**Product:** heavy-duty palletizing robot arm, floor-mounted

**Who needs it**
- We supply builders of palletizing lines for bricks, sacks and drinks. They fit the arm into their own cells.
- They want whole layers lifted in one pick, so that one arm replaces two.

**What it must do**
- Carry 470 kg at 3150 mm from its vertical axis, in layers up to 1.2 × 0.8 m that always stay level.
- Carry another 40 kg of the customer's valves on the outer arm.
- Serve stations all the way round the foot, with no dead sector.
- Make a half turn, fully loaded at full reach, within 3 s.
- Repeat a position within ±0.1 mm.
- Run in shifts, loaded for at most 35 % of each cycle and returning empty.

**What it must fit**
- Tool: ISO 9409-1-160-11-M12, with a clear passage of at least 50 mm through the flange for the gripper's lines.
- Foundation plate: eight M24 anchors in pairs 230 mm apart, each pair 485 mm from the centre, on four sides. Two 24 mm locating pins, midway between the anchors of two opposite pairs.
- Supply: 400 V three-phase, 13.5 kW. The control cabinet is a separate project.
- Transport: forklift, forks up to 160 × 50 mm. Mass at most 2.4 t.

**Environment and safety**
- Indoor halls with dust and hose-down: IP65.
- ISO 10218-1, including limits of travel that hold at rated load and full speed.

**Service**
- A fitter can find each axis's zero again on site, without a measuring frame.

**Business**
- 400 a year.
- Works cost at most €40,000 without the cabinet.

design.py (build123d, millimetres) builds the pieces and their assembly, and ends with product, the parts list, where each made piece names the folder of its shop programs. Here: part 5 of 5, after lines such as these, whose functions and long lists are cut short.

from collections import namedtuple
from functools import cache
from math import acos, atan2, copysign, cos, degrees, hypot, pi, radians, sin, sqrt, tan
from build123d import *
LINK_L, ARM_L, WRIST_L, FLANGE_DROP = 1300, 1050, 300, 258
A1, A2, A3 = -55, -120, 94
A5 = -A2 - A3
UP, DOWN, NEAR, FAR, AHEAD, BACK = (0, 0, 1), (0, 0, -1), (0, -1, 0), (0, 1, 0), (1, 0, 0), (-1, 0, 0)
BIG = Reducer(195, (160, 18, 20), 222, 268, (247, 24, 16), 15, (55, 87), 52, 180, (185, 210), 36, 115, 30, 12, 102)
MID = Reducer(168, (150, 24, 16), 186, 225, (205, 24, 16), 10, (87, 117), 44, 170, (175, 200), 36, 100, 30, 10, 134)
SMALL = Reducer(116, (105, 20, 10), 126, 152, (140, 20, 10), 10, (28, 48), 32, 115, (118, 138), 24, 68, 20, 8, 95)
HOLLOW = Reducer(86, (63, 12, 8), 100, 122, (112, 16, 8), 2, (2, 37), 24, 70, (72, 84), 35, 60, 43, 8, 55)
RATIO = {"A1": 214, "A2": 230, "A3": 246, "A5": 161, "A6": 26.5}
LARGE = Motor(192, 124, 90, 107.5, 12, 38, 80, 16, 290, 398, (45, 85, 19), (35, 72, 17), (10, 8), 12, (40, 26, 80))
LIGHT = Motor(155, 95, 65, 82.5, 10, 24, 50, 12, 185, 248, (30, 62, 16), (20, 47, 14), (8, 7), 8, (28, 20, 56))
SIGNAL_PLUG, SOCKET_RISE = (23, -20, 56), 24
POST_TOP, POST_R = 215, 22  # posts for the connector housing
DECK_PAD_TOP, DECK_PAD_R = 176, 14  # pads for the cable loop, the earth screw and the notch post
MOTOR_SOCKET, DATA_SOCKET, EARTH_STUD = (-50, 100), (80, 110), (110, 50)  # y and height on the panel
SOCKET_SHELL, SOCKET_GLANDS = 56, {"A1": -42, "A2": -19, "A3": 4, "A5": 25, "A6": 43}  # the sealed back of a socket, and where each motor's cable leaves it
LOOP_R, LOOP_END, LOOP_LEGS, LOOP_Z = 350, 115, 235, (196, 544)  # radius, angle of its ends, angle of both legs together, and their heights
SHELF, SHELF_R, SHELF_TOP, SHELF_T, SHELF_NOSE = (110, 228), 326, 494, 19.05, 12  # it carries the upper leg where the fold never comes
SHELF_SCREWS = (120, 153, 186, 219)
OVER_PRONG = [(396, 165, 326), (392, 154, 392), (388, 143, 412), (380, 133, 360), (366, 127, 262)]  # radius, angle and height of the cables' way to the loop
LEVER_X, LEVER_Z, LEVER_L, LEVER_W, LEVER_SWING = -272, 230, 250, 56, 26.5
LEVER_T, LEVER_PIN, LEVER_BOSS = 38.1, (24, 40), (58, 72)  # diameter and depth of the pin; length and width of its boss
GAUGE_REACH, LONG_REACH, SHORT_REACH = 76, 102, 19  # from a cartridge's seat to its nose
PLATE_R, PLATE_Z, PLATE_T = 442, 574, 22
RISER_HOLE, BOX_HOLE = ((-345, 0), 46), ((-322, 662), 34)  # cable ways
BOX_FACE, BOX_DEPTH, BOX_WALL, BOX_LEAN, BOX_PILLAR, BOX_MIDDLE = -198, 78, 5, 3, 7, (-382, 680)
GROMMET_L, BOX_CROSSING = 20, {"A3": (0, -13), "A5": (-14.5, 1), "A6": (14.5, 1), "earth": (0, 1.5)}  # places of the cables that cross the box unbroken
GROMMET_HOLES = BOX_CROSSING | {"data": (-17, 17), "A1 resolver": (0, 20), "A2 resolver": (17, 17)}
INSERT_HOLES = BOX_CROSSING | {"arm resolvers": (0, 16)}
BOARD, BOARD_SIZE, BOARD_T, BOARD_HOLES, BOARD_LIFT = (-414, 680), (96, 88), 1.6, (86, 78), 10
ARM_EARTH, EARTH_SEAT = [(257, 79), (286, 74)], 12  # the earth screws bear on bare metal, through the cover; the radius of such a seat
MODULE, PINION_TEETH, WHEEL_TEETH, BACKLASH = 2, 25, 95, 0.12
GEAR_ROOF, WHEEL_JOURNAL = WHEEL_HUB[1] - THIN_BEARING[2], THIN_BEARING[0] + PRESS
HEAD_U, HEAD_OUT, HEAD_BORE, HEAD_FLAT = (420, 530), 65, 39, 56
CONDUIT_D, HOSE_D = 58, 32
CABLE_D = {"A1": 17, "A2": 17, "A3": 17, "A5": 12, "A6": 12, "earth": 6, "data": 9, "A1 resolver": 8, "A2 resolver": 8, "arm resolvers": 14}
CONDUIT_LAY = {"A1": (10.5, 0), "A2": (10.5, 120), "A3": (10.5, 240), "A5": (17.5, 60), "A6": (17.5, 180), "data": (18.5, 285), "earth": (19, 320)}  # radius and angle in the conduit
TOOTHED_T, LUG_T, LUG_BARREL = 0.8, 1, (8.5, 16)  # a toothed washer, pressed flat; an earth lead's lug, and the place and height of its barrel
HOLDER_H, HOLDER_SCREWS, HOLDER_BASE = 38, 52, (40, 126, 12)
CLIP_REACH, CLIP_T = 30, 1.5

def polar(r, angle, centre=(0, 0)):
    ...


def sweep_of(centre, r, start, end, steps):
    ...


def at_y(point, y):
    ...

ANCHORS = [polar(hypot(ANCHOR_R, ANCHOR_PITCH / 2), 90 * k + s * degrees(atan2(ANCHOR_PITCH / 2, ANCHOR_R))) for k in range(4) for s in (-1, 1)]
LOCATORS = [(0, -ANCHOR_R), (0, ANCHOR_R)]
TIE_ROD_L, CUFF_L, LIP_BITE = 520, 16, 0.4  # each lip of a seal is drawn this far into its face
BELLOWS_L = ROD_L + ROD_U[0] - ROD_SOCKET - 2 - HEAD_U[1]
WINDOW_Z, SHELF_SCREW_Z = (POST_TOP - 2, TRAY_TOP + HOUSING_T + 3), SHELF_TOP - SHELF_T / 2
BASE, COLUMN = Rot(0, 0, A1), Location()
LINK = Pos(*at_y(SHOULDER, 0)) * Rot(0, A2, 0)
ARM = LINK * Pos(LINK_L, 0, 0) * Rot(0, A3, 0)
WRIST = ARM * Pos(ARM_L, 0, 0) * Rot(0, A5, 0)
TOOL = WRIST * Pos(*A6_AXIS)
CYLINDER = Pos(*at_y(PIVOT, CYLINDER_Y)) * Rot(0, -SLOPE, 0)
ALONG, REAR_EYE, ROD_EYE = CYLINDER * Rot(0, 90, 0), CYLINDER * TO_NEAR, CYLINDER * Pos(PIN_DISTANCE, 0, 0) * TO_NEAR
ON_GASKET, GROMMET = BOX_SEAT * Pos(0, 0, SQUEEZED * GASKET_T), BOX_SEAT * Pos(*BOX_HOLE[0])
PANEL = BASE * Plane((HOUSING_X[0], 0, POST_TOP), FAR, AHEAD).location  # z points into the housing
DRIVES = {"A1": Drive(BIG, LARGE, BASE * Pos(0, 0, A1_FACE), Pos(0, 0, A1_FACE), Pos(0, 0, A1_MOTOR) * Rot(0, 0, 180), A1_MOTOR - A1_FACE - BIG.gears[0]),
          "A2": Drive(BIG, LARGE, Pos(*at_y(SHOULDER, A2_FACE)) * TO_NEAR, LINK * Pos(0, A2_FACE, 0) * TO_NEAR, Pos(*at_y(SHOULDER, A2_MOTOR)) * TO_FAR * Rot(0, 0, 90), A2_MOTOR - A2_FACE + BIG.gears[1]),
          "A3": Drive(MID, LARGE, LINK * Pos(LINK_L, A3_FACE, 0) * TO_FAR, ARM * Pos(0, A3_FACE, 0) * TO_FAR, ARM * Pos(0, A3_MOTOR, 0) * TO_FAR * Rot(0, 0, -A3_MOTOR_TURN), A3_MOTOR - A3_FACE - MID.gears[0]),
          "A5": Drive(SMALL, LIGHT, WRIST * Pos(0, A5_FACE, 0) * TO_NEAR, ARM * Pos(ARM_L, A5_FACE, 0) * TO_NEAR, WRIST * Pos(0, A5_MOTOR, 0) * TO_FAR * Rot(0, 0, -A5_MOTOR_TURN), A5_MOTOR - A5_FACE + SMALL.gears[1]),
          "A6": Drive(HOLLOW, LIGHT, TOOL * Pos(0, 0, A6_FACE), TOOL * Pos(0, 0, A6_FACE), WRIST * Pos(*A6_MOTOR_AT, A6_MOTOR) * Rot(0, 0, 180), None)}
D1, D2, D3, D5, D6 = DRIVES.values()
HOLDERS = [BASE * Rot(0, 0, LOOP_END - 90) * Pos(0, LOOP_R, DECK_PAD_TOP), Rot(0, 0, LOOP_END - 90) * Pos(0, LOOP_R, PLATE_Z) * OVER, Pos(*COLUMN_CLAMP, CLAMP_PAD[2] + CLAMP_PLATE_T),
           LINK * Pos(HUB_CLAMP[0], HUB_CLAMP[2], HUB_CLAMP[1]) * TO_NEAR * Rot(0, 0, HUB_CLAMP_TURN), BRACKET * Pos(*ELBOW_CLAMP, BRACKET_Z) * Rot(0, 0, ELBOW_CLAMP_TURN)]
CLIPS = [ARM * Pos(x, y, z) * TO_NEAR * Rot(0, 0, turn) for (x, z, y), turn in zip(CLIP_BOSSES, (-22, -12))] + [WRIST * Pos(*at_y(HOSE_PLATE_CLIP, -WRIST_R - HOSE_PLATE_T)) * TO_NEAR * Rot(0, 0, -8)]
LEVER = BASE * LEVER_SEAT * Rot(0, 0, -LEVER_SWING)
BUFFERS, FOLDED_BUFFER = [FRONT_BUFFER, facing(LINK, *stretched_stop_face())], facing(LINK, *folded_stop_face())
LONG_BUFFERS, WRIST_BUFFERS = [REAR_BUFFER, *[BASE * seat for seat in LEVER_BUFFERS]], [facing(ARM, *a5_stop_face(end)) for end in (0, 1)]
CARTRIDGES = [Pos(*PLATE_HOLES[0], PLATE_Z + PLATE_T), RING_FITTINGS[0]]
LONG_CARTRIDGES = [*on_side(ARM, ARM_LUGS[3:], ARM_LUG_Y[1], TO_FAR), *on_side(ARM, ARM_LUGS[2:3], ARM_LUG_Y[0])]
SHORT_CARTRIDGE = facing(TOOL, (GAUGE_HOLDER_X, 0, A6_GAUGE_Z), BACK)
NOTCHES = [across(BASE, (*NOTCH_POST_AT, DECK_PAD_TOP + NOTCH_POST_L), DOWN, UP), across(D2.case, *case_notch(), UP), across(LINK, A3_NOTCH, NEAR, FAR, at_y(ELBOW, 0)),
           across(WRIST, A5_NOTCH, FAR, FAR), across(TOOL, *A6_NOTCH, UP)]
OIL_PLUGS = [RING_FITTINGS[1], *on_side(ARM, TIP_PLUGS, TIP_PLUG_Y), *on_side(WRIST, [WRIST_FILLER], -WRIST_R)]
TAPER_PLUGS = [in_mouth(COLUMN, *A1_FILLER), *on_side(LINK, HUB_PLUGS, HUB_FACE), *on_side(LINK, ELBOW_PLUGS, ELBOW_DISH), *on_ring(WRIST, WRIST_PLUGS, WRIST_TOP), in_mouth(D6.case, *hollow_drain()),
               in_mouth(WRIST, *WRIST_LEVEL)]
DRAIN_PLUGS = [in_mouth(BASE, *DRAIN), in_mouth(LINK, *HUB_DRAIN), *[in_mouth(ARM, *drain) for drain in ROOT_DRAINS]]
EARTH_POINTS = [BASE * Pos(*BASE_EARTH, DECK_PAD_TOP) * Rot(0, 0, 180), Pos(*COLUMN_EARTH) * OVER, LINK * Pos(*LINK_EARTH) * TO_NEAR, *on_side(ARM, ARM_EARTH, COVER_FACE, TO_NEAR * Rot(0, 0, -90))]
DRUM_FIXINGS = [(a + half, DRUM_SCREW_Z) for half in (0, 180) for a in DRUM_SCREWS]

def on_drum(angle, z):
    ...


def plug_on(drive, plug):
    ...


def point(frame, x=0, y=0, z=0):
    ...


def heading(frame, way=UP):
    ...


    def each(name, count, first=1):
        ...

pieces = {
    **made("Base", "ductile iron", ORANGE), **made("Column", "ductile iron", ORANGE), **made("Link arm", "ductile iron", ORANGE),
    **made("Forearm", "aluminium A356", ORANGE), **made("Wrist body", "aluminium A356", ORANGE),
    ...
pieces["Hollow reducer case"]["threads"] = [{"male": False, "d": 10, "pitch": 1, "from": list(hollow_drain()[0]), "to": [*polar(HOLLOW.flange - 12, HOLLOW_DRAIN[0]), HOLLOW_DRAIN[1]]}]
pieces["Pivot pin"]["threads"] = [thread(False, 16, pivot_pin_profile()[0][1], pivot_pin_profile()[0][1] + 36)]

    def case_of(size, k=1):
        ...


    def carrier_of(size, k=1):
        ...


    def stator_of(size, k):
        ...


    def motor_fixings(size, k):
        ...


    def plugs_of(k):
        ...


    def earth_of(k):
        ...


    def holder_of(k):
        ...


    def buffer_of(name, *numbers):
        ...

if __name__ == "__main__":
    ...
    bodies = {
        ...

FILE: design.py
        "cylinder": ["Barrel-1", "Rear eye-1", "Cylinder head-1", "Gland-1", "Gland O-ring-1", "Rod seal-1", *each("Rod guide ring", 2), "Wiper-1", *each("Gland screw", 8), "Bellows-1", "Large bellows clamp-1", "Barrel strap-1",
                     "Gauge block-1", "Valve block-1", *each("Port O-ring", 2), *each("Block screw", 8), *each("Accumulator", 2), *each("Bonded seal", 3), "Pressure gauge-1", "Bleed valve-1", "Filling valve-1", "Breather-1",
                     "Eye bearing outer ring-1", "Circlip-1"],
        "rod": ["Piston rod-1", "Piston-1", "Piston screw-1", "Piston seal-1", *each("Piston guide ring", 2), "Socket O-ring-1", "Rod stud-1", "Rod eye-1", "Eye bearing outer ring-2", "Grease nipple-2",
                "Bellows cuff-1", "Small bellows clamp-1"],
        "A1 rotor": ["Large motor rotor-1", "Base input gear-1", "Large motor screw-5"],
        "A2 rotor": ["Large motor rotor-2", "Shoulder input gear-1", "Large motor screw-10"],
        "A3 rotor": ["Large motor rotor-3", "Elbow input gear-1", "Large motor screw-15"],
        "A5 rotor": ["Small motor rotor-1", "Wrist input gear-1", "Input gear screw-1"],
        "A6 rotor": ["Small motor rotor-2", "Pinion-1", "Pinion washer-1", "Pinion screw-1"],
        "A6 gear": ["Centre gear-1", "Hollow sun gear-1", "Gear bearing inner ring-1", "Hollow reducer inner ring-1"],
    }

    def hinge(name, on, moves, frame, z, axis, limits=None):
        return {"name": name, "type": "hinge", "on": on, "moves": moves, "at": point(frame, z=z), "axis": list(axis), **({"range": list(limits)} if limits else {})}

    # The controller keeps the ranges. Just beyond them buffers stop both ends of A1, through its trailing lever, and of A2, A3 and A5.
    # A5 has no range of its own in use: the controller turns it against A2 and A3, so that the flange stays level.
    joints = [
        hinge("A1", "base", "column", D1.case, BIG.plate, UP, (A1 - 185, A1 + 185)),
        hinge("A2", "column", "link", D2.case, BIG.plate, FAR, (-130 - A2, 20 - A2)),
        hinge("A3", "link", "forearm", D3.case, MID.plate, FAR, (-A3, 150 - A3)),
        hinge("A5", "forearm", "wrist", D5.case, SMALL.plate, FAR, (-130 - A5, 35 - A5)),
        hinge("A6", "wrist", "flange", D6.case, HOLLOW.plate, UP, (-350, 350)),
        *[hinge(f"{axis} rotor", on, f"{axis} rotor", d.stator, 16, UP if axis in ("A1", "A6") else FAR) for (axis, d), on in zip(DRIVES.items(), ("column", "column", "forearm", "wrist", "wrist"))],
        hinge("A6 gear", "wrist", "A6 gear", TOOL, GEAR_ROOF, UP),
        hinge("A1 stop", "base", "stop lever", LEVER, LEVER_T / 2, heading(LEVER), (0, 2 * LEVER_SWING)),
        hinge("cylinder pivot", "column", "cylinder", REAR_EYE, 0, FAR),
        {"name": "stroke", "type": "slide", "on": "cylinder", "moves": "rod", "at": point(ALONG, z=HEAD_U[1]), "axis": heading(ALONG)},
    ]

    def put(copies, way, travel):
        return {"put": [copies] if isinstance(copies, str) else copies, "from": list(way), "travel": travel}

    def singly(copies, frames, travel):
        return [put(copy, heading(frame), travel) for copy, frame in zip(copies, frames)]

    def group(name, way, travel, first, *steps):
        return [{"group": name, "steps": [{"put": [first] if isinstance(first, str) else first}, *steps]}, put(f"@{name}", way, travel)]

    def reducer(size, k, drive, way, dowels, *more):
        return group(f"{size} reducer {k}", way, 260, [*case_of(size, k), *carrier_of(size, k), *more], put(f"{size} O-ring-{k}", heading(drive.case), 120),
                     put(f"{size} face O-ring-{k}", heading(drive.case, DOWN), 10), *[put(pin, heading(drive.case, end), 140) for pin, end in zip(dowels, (DOWN, UP))])

    def motor(axis, size, k, *on_shaft):
        out, inward = heading(DRIVES[axis].stator), heading(DRIVES[axis].stator, DOWN)
        return [*group(f"{axis} motor", out, 520, stator_of(size, k) + [f"{size} motor rotor-{k}"], *[put(copy, inward, 200) for copy in (f"{size} motor O-ring-{k}", *on_shaft)],
                       put(plugs_of(list(DRIVES).index(axis) + 1), inward, 16)), put(motor_fixings(size, k), out, 420)]

    def holder(k):
        return [put(holder_of(k)[0], heading(HOLDERS[k - 1]), 20), put(holder_of(k)[1:], heading(HOLDERS[k - 1]), 24)]

    def earth(k):
        return singly(earth_of(k), 3 * [EARTH_POINTS[k - 1]], 20)

    def seated(name, frames, first, count=1, travel=16):
        return singly(each(name, count, first), frames[first - 1:], travel)

    def buffers(name, frames, *numbers):
        return [put(copy, heading(frames[k - 1]), travel) for k in numbers for copy, travel in zip(buffer_of(name, k), (16, 110))]

    def on_foot(name, places):
        """What goes into the foot comes in level, under the column's overhang."""
        return [{"put": [copy], "path": [[0, 0, 80], point(BASE, *place)]} for copy, place in zip(each(name, len(places)), places)]

    FORWARD, REARWARD, TOP, BOTTOM = (heading(CYLINDER, way) for way in (AHEAD, BACK, UP, DOWN))
    OUTSIDE, INSIDE = heading(PANEL, DOWN), heading(PANEL)
    order = [
        {"group": "base", "steps": [  # on trestles, so that the carrier's screws go in from below
            {"put": ["Base-1"]}, *seated("Drain plug", DRAIN_PLUGS, 1), *buffers("Long buffer", LONG_BUFFERS, 2, 3), *singly(["Stop lever-1", "Lever pin-1"], 2 * [LEVER], 70),
            *holder(1), *earth(1), put("Post stud-1", UP, 30), put("Notch post-1", UP, 30), *seated("Reference notch", NOTCHES, 1),  # the V is set toward A1 once the post is tight
            *group("connector panel", UP, 100, "Connector tray-1", put(each("Hood nut", 2), heading(BASE, FAR), 10), put(each("Hood nut", 2, 3), heading(BASE, NEAR), 10), put(each("Socket nut", 4), INSIDE, 10),
                   put("Motor socket-1", OUTSIDE, 70), put(each("Socket screw", 4), OUTSIDE, 20), put("Data socket-1", OUTSIDE, 70), put("Data socket nut-1", INSIDE, 70),
                   *[put(copy, INSIDE, 40) for copy in ("Large toothed washer-1", "Earth bolt-1")], *[put(copy, OUTSIDE, 40) for copy in ("Large toothed washer-2", "Earth nut-1", "Earth washer-1", "Earth nut-2")]),
            put(each("Tray screw", 4), UP, 30),
            *group("column", UP, 200, "Column-1", *holder(2), *earth(2), *reducer("Main", 1, D1, DOWN, ["Main dowel-1", "Main dowel-3"]), put("Column stop nose-1", DOWN, 70),
                   put(each("Main case screw", 20) + each("Column stop screw", 4), DOWN, 110)),
            put(each("Main carrier screw", 18), DOWN, 440)]},
        {"put": ["@base"]}, *on_foot("Locating pin", LOCATORS), *on_foot("Anchor washer", ANCHORS), *on_foot("Anchor bolt", ANCHORS),
        *motor("A1", "Large", 1, "Base input gear-1", "Large motor screw-5"),
        *buffers("Buffer", BUFFERS, 1), *buffers("Long buffer", LONG_BUFFERS, 1),
        *group("link arm", NEAR, 120, "Link arm-1", put(each("Taper plug", 4, 2), NEAR, 20), *seated("Drain plug", DRAIN_PLUGS, 2), *reducer("Main", 2, D2, FAR, ["Main dowel-2", "Main dowel-4"]),
               put(each("Main case screw", 24, 21), FAR, 70), *seated("Reference notch", NOTCHES, 2, 2), *buffers("Buffer", BUFFERS, 2), *buffers("Elbow buffer", [FOLDED_BUFFER], 1), *holder(4), *earth(3)),
        put(each("Main carrier screw", 18, 19), FAR, 80), *motor("A2", "Large", 2, "Shoulder input gear-1", "Large motor screw-10"), *seated("Gauge cartridge", CARTRIDGES, 1, 2, GAUGE_REACH + 4),
        *group("forearm", FAR, 120, "Forearm-1", put(each("Oil plug", 2, 2), NEAR, 20), *seated("Drain plug", DRAIN_PLUGS, 3, 2), *reducer("Elbow", 1, D3, NEAR, ["Elbow dowel-1"]), put("Forearm stop nose-1", NEAR, 100),
               put(each("Elbow screw", 20, 25) + each("Stop screw", 4), NEAR, 100), *seated("Long gauge cartridge", LONG_CARTRIDGES, 1, 2, LONG_REACH + 4),
               *reducer("Wrist", 1, D5, FAR, ["Wrist dowel-1"]), put(each("Wrist case screw", 20), FAR, 50), *buffers("Wrist buffer", WRIST_BUFFERS, 1, 2)),
        put(each("Elbow screw", 24), NEAR, 70), *motor("A3", "Large", 3, "Elbow input gear-1", "Large motor screw-15"),
        *group("wrist", FAR, 80, "Wrist body-1",
               *group("centre gear", DOWN, 100, "Centre gear-1", put("Hollow sun gear-1", DOWN, 30), put(["Gear bearing inner ring-1", "Gear bearing outer ring-1"], UP, 20)),
               *reducer("Hollow", 1, D6, DOWN, ["Wrist dowel-2"], "Hollow reducer inner ring-1", "Hollow reducer outer ring-1"), put("Gauge holder-1", DOWN, 20), put(each("Hollow case screw", 14) + each("Gauge holder screw", 2), DOWN, 60),
               *group("flange", DOWN, 160, "Tool flange-1", put("Sleeve-1", UP, 40), *seated("Reference notch", NOTCHES, 5)), put(each("Flange screw", 12), DOWN, 30),
               put("Sleeve seal-1", UP, 20), *seated("Taper plug", TAPER_PLUGS, 6, 4), *seated("Oil plug", OIL_PLUGS, 4), *seated("Reference notch", NOTCHES, 4), *seated("Short gauge cartridge", [SHORT_CARTRIDGE], 1, 1, SHORT_REACH + 4)),
        put(each("Wrist carrier screw", 20), FAR, 60), *motor("A5", "Small", 1, "Wrist input gear-1", "Input gear screw-1"), *motor("A6", "Small", 2, "Pinion-1", "Pinion washer-1", "Pinion screw-1"),
        *group("counterbalance", REARWARD, 200, "Barrel-1", put("Barrel strap-1", FORWARD, 220), put("Rear eye-1", REARWARD, 20), put("Cylinder head-1", FORWARD, 40),
               put(["Eye bearing inner ring-1", "Eye bearing outer ring-1"], NEAR, 90), put("Circlip-1", NEAR, 40), put("Pivot spacer-1", FAR, 50), put("Breather-1", TOP, 20),
               # the gland goes on from the piston's end, so that its seals pass no flat
               *group("piston", FORWARD, 450, "Piston rod-1",
                      *group("gland", REARWARD, 420, "Gland-1", put("Gland O-ring-1", REARWARD, 20), put("Rod seal-1", REARWARD, 40), put("Rod guide ring-1", REARWARD, 20),
                             put("Rod guide ring-2", FORWARD, 30), put("Wiper-1", FORWARD, 20)),
                      *group("piston head", REARWARD, 40, "Piston-1", put("Socket O-ring-1", FORWARD, 20), put("Piston seal-1", REARWARD, 50), put("Piston guide ring-1", REARWARD, 40),
                             put("Piston guide ring-2", FORWARD, 30)), put("Piston screw-1", REARWARD, 90)),
               put(each("Gland screw", 8), FORWARD, 40), put(["Bellows-1", "Bellows cuff-1"], FORWARD, 170), put("Large bellows clamp-1", FORWARD, 170), put("Small bellows clamp-1", FORWARD, 40), put("Rod stud-1", FORWARD, 40),
               *group("rod eye", FORWARD, 50, "Rod eye-1", put(["Eye bearing inner ring-2", "Eye bearing outer ring-2"], NEAR, 50), put("Crank spacer-1", FAR, 30), put("Grease nipple-2", FORWARD, 20)),
               *group("upper accumulator", TOP, 30, "Gauge block-1", put("Port O-ring-1", BOTTOM, 10), put("Accumulator-1", REARWARD, 20), put("Bonded seal-1", NEAR, 10), put("Pressure gauge-1", NEAR, 20)),
               *group("lower accumulator", BOTTOM, 30, "Valve block-1", put("Port O-ring-2", TOP, 10), put("Accumulator-2", REARWARD, 20), put(each("Bonded seal", 2, 2), NEAR, 10), put(["Bleed valve-1", "Filling valve-1"], NEAR, 20)),
               put(each("Block screw", 4), TOP, 130), put(each("Block screw", 4, 5), BOTTOM, 130)),
        put("Pivot pin-1", NEAR, 220), put("Tie rod-1", FAR, 530), put("Tie disc-1", FAR, 40), put("Tie nut-1", FAR, 30), put("Grease nipple-1", NEAR, 20),
        put("Crank pin-1", NEAR, 200), put("Crank cap-1", NEAR, 30), put(each("Cap screw", 6), NEAR, 30),
        put(each("Board spacer", 4), NEAR, 20), put("Converter board-1", NEAR, 20), put(each("Board screw", 4), NEAR, 20), put("Cable grommet-1", NEAR, 30), put("Box gasket-1", NEAR, 30),
        *group("box", NEAR, 60, "Converter box-1", put(["Conduit gland-1", "Gland insert-1"], NEAR, 30), put("Gland nut-1", FAR, 80)), put(each("Box screw", 4), NEAR, 100),
        put("Clamp plate-1", UP, 20), put(each("Clamp plate screw", 2), UP, 20), *holder(3),
        put("Forearm cover-1", NEAR, 20), put(each("Cover screw", 2), NEAR, 20), *earth(4), *earth(5), put("Elbow bracket-1", NEAR, 20), put(each("Bracket screw", 2), NEAR, 24), *holder(5),
        put("Hose plate-1", NEAR, 20), put(each("Hose plate screw", 2), NEAR, 20), put(each("Hose clip", 3), NEAR, 20), put(each("Clip screw", 3), NEAR, 20),
        *seated("Oil plug", OIL_PLUGS, 1), *seated("Taper plug", TAPER_PLUGS, 1),
        *group("front cover", heading(BASE, AHEAD), 500, "Drum half-1", put("Drum rim-1", UP, 30)),

        *group("rear cover", heading(BASE, BACK), 750, "Rear drum half-1", put("Drum rim-2", UP, 30), put("Loop shelf-1", UP, 100), *singly(each("Shelf screw", 4), [on_drum(a, SHELF_SCREW_Z) for a in SHELF_SCREWS], 24)),
        *singly(each("Drum screw", 6), [on_drum(*fixing) for fixing in DRUM_FIXINGS], 14),
        put("Connector hood-1", heading(BASE, BACK), 320), put(each("Hood screw", 2), heading(BASE, NEAR), 14), put(each("Hood screw", 2, 3), heading(BASE, FAR), 14),
    ]

    def cable(d, *legs, finish="black rubber"):
        """A leg is a body, its frame and points (x, y, z) or (x, y, z, direction); a free point follows its neighbours."""
        stops = [(body, point(frame, *p[:3]), heading(frame, p[3]) if len(p) > 3 else None) for body, frame, points in legs for p in points]
        chord = lambda k: (Vector(*stops[min(k + 1, len(stops) - 1)][1]) - Vector(*stops[max(k - 1, 0)][1])).normalized()
        return {"d": d, "finish": finish, "through": [[body, at, way or [round(v, 4) for v in chord(k)]] for k, (body, at, way) in enumerate(stops)]}

    def held(body, frame, way=AHEAD):
        return body, frame, [(0, 0, HOLDER_H, way)]

    def clipped(body, k):
        return body, CLIPS[k], [(0, CLIP_REACH, HOSE_D / 2 + 0.5 + CLIP_T, AHEAD)]

    def into(body, drive, plug):
        return body, plug_on(drive, plug), [(0, 0, -plug[2] - 30, UP), (0, 0, -plug[2], UP)]

    def lug(body, k):
        return body, EARTH_POINTS[k - 1], [(LUG_BARREL[0], 0, TOOTHED_T + LUG_BARREL[1], DOWN)]

    def around(z, *angles):
        return [(*polar(LOOP_R, a), z) for a in angles]

    def fold():
        """The loop's turn, a half circle on the drum's round, in the base's frame."""
        (low, high), start = LOOP_Z, LOOP_END - (LOOP_LEGS + A1) / 2
        r, turn = (high - low) / 2, lambda out: start - degrees(out / LOOP_R)
        return [(*polar(LOOP_R, turn(out)), low + r + up, (*polar(up / r, turn(out) + 90), out / r)) for out, up in sweep_of((0, 0), r, -90, 90, 6)]

    def bundled(name, *places):
        """A cable's own way in the bundle that runs through (radius, angle, z)."""
        out, up = polar(*CONDUIT_LAY[name])
        return [(*polar(r + out, a), z + up) for r, a, z in places]

    def feed(name, x, z, end=SOCKET_SHELL):
        """From the panel, over the stop's prong, into the loop."""
        return cable(CABLE_D[name], ("base", PANEL, [(x, z, end, UP)]), ("base", BASE, [(-490, (x + 70) / 2 - 10, POST_TOP + (z + 90) / 2), *bundled(name, *OVER_PRONG, (LOOP_R, LOOP_END + 2, LOW))]),
                     finish=EARTH if name == "earth" else "black rubber")

    def risen(name, *beyond):
        """From the loop up through the turntable."""
        (x, y), (out, up) = RISER_HOLE[0], polar(*CONDUIT_LAY[name])
        return "column", COLUMN, [*bundled(name, (LOOP_R, LOOP_END + 2, HIGH), (LOOP_R - 4, 136, HIGH - 6), (LOOP_R - 5, 156, HIGH - 8)), (x - 1.3 * out, y + up, PLATE_Z + 11, (0, -0.6, 0.8)), *beyond]

    def sealed(name):
        """A cable's way through the grommet, into the box."""
        return "column", GROMMET, [(*GROMMET_HOLES[name], z, UP) for z in (-GROMMET_L - 4, 4)]

    def leaving(name):
        """Its way through the gland's insert, into the conduit."""
        return "column", ON_GASKET * Pos(*BOX_HOLE[0], BOX_DEPTH), [(*INSERT_HOLES[name], z, UP) for z in (-GROMMET_L, 30)]

    def crossing(name):
        (x, z), (right, up) = BOX_HOLE[0], BOX_CROSSING[name]
        return cable(CABLE_D[name], risen(name, (x + right, -115, z + up, NEAR)), sealed(name), leaving(name), finish=EARTH if name == "earth" else "black rubber")

    def board_plug(row):
        return BOARD[0] + BOARD_SIZE[0] / 2 - 14, BOX_FACE - BOARD_LIFT - 8, BOARD[1] + row

    def to_board(name, row):
        """Through the grommet, and in a half circle onto its plug."""
        (x, y, z), start = board_plug(row), point(GROMMET, *GROMMET_HOLES[name])
        return sealed(name), ("column", COLUMN, [(start[0], y, start[2], NEAR), ((x + start[0]) / 2, y - hypot(x - start[0], z - start[2]) / 2, (z + start[2]) / 2), (x, y, z, FAR)])

    def back(*legs):
        """The same way, from its other end."""
        return [(body, frame, [(*p[:3], -Vector(*p[3])) if len(p) > 3 else p for p in points[::-1]]) for body, frame, points in legs[::-1]]

    LOW, HIGH, EARTH = DECK_PAD_TOP + HOLDER_H, PLATE_Z - HOLDER_H, "#b5c020 plastic"
    LOOP_START, LOOP_STOP = ("base", HOLDERS[0], [(-20, 0, HOLDER_H, AHEAD)]), ("column", HOLDERS[1], [(-20, 0, HOLDER_H, BACK)])
    GLAND_AT = point(ON_GASKET, *BOX_HOLE[0], BOX_DEPTH)
    ELBOW_END = ("forearm", HOLDERS[4], [(20, 0, HOLDER_H, AHEAD)])
    WRIST_END = ("wrist", WRIST, [(232, -152, -76, AHEAD)])
    # Supply, all from the cabinet, whose main switch, fuses, drives, brake outputs and two-channel stop circuit are left out:
    #   400 V three-phase, one drive a motor: 75 A peak at 1.75 Nm/A for A1 to A3 (4 x 6 mm2), and 32 A at 1.2 Nm/A for A5 and A6 (4 x 2.5 mm2): motor socket, power cable, power plug.
    #   24 V for the five brakes, up to 1.8 A each, one output an axis: motor socket, 2 cores in each power cable. The stop circuit cuts drives and brakes.
    #   24 V, 0.3 A for the converter board, with its two data pairs: data socket, data cable, board plug J1.
    #   Resolver and winding thermistor of each motor: resolver plug, screened resolver cable, board plugs J2 to J6.
    #   Protective earth: earth bolt on the bare panel, and from it 10 mm2 to an earth screw of their own on base, column, link arm and forearm; each motor has its core.
    # No cable is joined between the sealed sockets and the plugs, and the box is sealed round each, so IP65 doesn't rest on hood, drum or conduit.
    cables = [
        *[feed(axis, MOTOR_SOCKET[0] + x, MOTOR_SOCKET[1]) for axis, x in SOCKET_GLANDS.items()], feed("data", *DATA_SOCKET), feed("earth", *EARTH_STUD, 9),
        cable(CABLE_D["earth"], ("base", PANEL, [(EARTH_STUD[0] + 8, EARTH_STUD[1], 8, UP)]), ("base", BASE, [(-480, 116, 262), (-385, 134, 256), (-350, 214, 244), (-332, 256, 236), (-296, 290, 218)]), lug("base", 1), finish=EARTH),
        cable(CONDUIT_D, LOOP_START, ("base", BASE, around(LOOP_Z[0], 85, 55)), ("column", BASE, [*fold(), *around(LOOP_Z[1] - 6, 55, 85), *around(SHELF_TOP + CONDUIT_D / 2 + 1, 115, 140)]), LOOP_STOP),
        cable(CABLE_D["A1"], risen("A1", (-300, -50, 700), (-190, -36, 785)), into("column", D1, LARGE.power)),
        cable(CABLE_D["A2"], risen("A2", (-260, -76, 690), (-100, -124, 735), (70, -120, 760), (190, -30, 810), (290, 26, 856), (404, 60, 896)), into("column", D2, LARGE.power)),
        *[crossing(name) for name in BOX_CROSSING],
        cable(CABLE_D["earth"], ("column", COLUMN, bundled("earth", (LOOP_R, LOOP_END + 2, HIGH), (LOOP_R + 12, 134, HIGH))), lug("column", 2), finish=EARTH),
        cable(CABLE_D["data"], risen("data", (-342, -100, 672)), *to_board("data", 29)),
        cable(8, *back(*to_board("A1 resolver", 16)), ("column", COLUMN, [(-310, -110, 692), (-260, -50, 735), (-160, 14, 820)]), into("column", D1, SIGNAL_PLUG)),
        cable(8, *back(*to_board("A2 resolver", 5)),
              ("column", COLUMN, [(-288, -120, 684), (-220, -110, 735), (-100, -122, 758), (70, -116, 782), (180, -24, 836), (280, 36, 886), (400, 70, 925)]), into("column", D2, SIGNAL_PLUG)),
        cable(CABLE_D["arm resolvers"], ("column", COLUMN, [(*board_plug(-8), AHEAD)]), leaving("arm resolvers")),
        cable(CONDUIT_D, ("column", COLUMN, [(*at_y(BOX_HOLE[0], GLAND_AT[1] - 30), NEAR), (-280, -400, 640), (-130, -455, 640)]), held("column", HOLDERS[2]), ("column", COLUMN, [(190, -440, 651), (346, -410, 693), (459, -380, 795)]),
              held("link", HOLDERS[3]),
              ("link", LINK, [(150, -340, -86), (400, -330, -36), (750, -326, 0), (1140, -326, 8), (1271, -338, 42), (1390, -354, 24)]), ("forearm", ARM, [(39, -356, 177), (135, -316, 224)]), ELBOW_END),
        cable(CABLE_D["A3"], ELBOW_END, ("forearm", ARM, [(304, -160, 186), (275, -50, 220), (268, 74, 214), (252, 152, 104), (190, 166, -20)]), into("forearm", D3, LARGE.power)),
        cable(8, ELBOW_END, ("forearm", ARM, [(298, -152, 198), (256, -50, 220), (248, 74, 214), (232, 148, 114), (170, 176, 10)]), into("forearm", D3, SIGNAL_PLUG)),
        # over A5 the hose bows outward: it is 410 long between its clips, which are 380 apart at most
        cable(HOSE_D, ELBOW_END, ("forearm", ARM, [(365, -172, 128)]), clipped("forearm", 0), ("forearm", ARM, [(610, -174, 36), (745, -190, 26)]), clipped("forearm", 1), ("forearm", ARM, [(976, -237, 2, (0.73, -0.64, -0.24))]),
              ("wrist", WRIST, [(10, -265, -33, (1, 0, -0.1)), (111, -211, -57, (0.54, 0.82, -0.2))]), clipped("wrist", 2), WRIST_END),
        cable(CABLE_D["A5"], WRIST_END, ("wrist", WRIST, [(262, -110, -80), (222, -20, -68), (204, 60, -52), (176, 128, -4), (110, 140, 70)]), into("wrist", D5, LIGHT.power)),
        cable(8, WRIST_END, ("wrist", WRIST, [(254, -110, -66), (214, -20, -52), (200, 60, -32), (166, 126, 10), (92, 134, 84)]), into("wrist", D5, SIGNAL_PLUG)),
        cable(CABLE_D["A6"], WRIST_END, ("wrist", WRIST, [(268, -110, -92), (230, -20, -86), (210, 50, -68)]), into("wrist", D6, LIGHT.power)),
        cable(8, WRIST_END, ("wrist", WRIST, [(272, -110, -74), (234, -20, -72), (214, 70, -70), (204, 126, -44)]), into("wrist", D6, SIGNAL_PLUG)),
        *[cable(CABLE_D["earth"], ELBOW_END, ("forearm", ARM, [(322, -190, z + 66), (x + 40, -178, z + 6)]), lug("forearm", k), finish=EARTH) for k, (x, z) in enumerate(ARM_EARTH, 4)],
        cable(CABLE_D["earth"], ("link", HOLDERS[3], [(70, -14, HOLDER_H), (62, -52, HOLDER_H + 4)]), lug("link", 3), finish=EARTH),
    ]

    def pose(a1, a2, a3, a6, seconds):
        return {"move": {"A1": a1, "A2": a2, "A3": a3, "A5": -a2 - a3, "A6": a6}, "seconds": seconds}

    product = {
        "name": "KUKA KR 470-2 PA palletizing robot",
        "yearly": 400,
        "pieces": pieces,
        "bodies": bodies,
        # Screws in drives, balancer and covers are set with thread locker, and the sleeve with retaining compound, which seals it; neither is listed
        "joins": [["Rear eye-1", "Barrel-1", "weld"], ["Cylinder head-1", "Barrel-1", "weld"], ["Drum rim-1", "Drum half-1", "weld"], ["Drum rim-2", "Rear drum half-1", "weld"],
                  ["Sleeve-1", "Tool flange-1", "press"], ["Hollow sun gear-1", "Centre gear-1", "press"], ["Sleeve seal-1", "Wrist body-1", "press"], ["Cable grommet-1", "Column-1", "press"],
                  ["Gear bearing inner ring-1", "Centre gear-1", "press"], ["Hollow reducer inner ring-1", "Centre gear-1", "press"],
                  *[[f"Main dowel-{k}", f"Main reducer {part}", "press"] for k, part in enumerate(("carrier-1", "carrier-2", "case-1", "case-2"), 1)],  # m6 in H7
                  ["Elbow dowel-1", "Elbow reducer carrier-1", "press"], ["Wrist dowel-1", "Wrist reducer carrier-1", "press"], ["Wrist dowel-2", "Hollow reducer carrier-1", "press"], ["Lever pin-1", "Base-1", "press"],
                  *[[f"Reference notch-{k}", seat, "press"] for k, seat in enumerate(("Notch post-1", "Main reducer case-2", "Link arm-1", "Wrist body-1", "Tool flange-1"), 1)],
                  ["Eye bearing outer ring-1", "Rear eye-1", "press"], ["Eye bearing outer ring-2", "Rod eye-1", "press"],
                  *[[copy, "Connector tray-1", "press"] for copy in each("Hood nut", 4) + each("Socket nut", 4)],
                  ["Barrel strap-1", "Barrel-1", "clamp"], ["Large bellows clamp-1", "Bellows-1", "clamp"], ["Small bellows clamp-1", "Bellows cuff-1", "clamp"],
                  ["Bellows-1", "Gland-1", "press"], ["Bellows cuff-1", "Piston rod-1", "press"]],  # it is the two bands that press them on
        "joints": joints,
        "stops": [{"joint": "A1 stop", "at": at, "between": ["Stop lever-1", buffer]} for at, buffer in ((0, "Long buffer-3"), (2 * LEVER_SWING, "Long buffer-2"))],
        "followers": [{"joint": "A1 stop", "between": ["Stop lever-1", "Column stop nose-1"], "pushed": True}],
        "loops": [{"between": ["rod", "link"], "at": point(ROD_EYE), "axis": list(FAR)}],
        "couples": [{"follows": "A1 rotor", "drive": "A1", "ratio": -RATIO["A1"], "between": ["Base input gear-1", "Main reducer crank-1"], "unit": True},
                    {"follows": "A2 rotor", "drive": "A2", "ratio": -RATIO["A2"], "between": ["Shoulder input gear-1", "Main reducer crank-4"], "unit": True},
                    {"follows": "A3 rotor", "drive": "A3", "ratio": -RATIO["A3"], "between": ["Elbow input gear-1", "Elbow reducer crank-1"], "unit": True},
                    {"follows": "A5 rotor", "drive": "A5", "ratio": RATIO["A5"], "between": ["Wrist input gear-1", "Wrist reducer crank-1"], "unit": True},
                    {"follows": "A6 gear", "drive": "A6", "ratio": RATIO["A6"], "between": ["Hollow sun gear-1", "Hollow reducer crank-1"], "unit": True},
                    {"follows": "A6 rotor", "drive": "A6 gear", "ratio": -WHEEL_TEETH / PINION_TEETH, "between": ["Pinion-1", "Centre gear-1"]}],
        # Rated and peak are the motor's torques through the gearing at 85 %, or the reducer's own rating where that is lower.
        "drives": [{"joint": axis, "by": [f"{size} motor stator-{k}", f"{size} motor rotor-{k}"], "rated": rated, "peak": peak, "speed": speed, "brake": True} for axis, size, k, rated, peak, speed in
                   (("A1", "Large", 1, 8700, 22000, 84), ("A2", "Large", 2, 9000, 25000, 78), ("A3", "Large", 3, 9000, 22500, 73), ("A5", "Small", 1, 2000, 5000, 78 + 73), ("A6", "Small", 2, 1000, 2500, 177))],
        "tools": [{"on": "Tool flange-1", "at": point(TOOL, z=-FLANGE_DROP), "payload_kg": 470}],
        # The bellows only stretches with the rod. The true spring is the accumulators' gas, 190 to 225 bar on the rod side (270 hot, under a disc of 350): up to 77 kN, and 13 kNm about A2
        "springs": [{"copy": "Bellows-1", "from": ["cylinder", point(ALONG, z=HEAD_U[1])], "to": ["rod", point(ALONG, z=HEAD_U[1] + BELLOWS_L - CUFF_L)]}],
        "cables": cables,
        "order": order,
        "show": [pose(-80, 52, 4, 0, 1.3), pose(-80, 76, 12, 0, 0.6), pose(-80, 44, -2, 0, 0.6), pose(110, 62, -44, 180, 2.3), pose(110, 78, -36, 180, 0.6), pose(0, 0, 0, 0, 1.6)],
        "carries": [{"on": ["Tool flange-1"], "newtons": 4610}],
        "stands": False,
        "mounted": ["Base-1", *each("Anchor bolt", 8), *each("Locating pin", 2)],  # bolts and pins go into the foundation plate
        "spec": {"grams": 2150000, "volts": 400, "watts": 13500, "ip": 65, "mates": [["Tool flange-1", "PCD 160"]], "loads": [{"in": "Barrel-1", "bar": 225}]},
    }
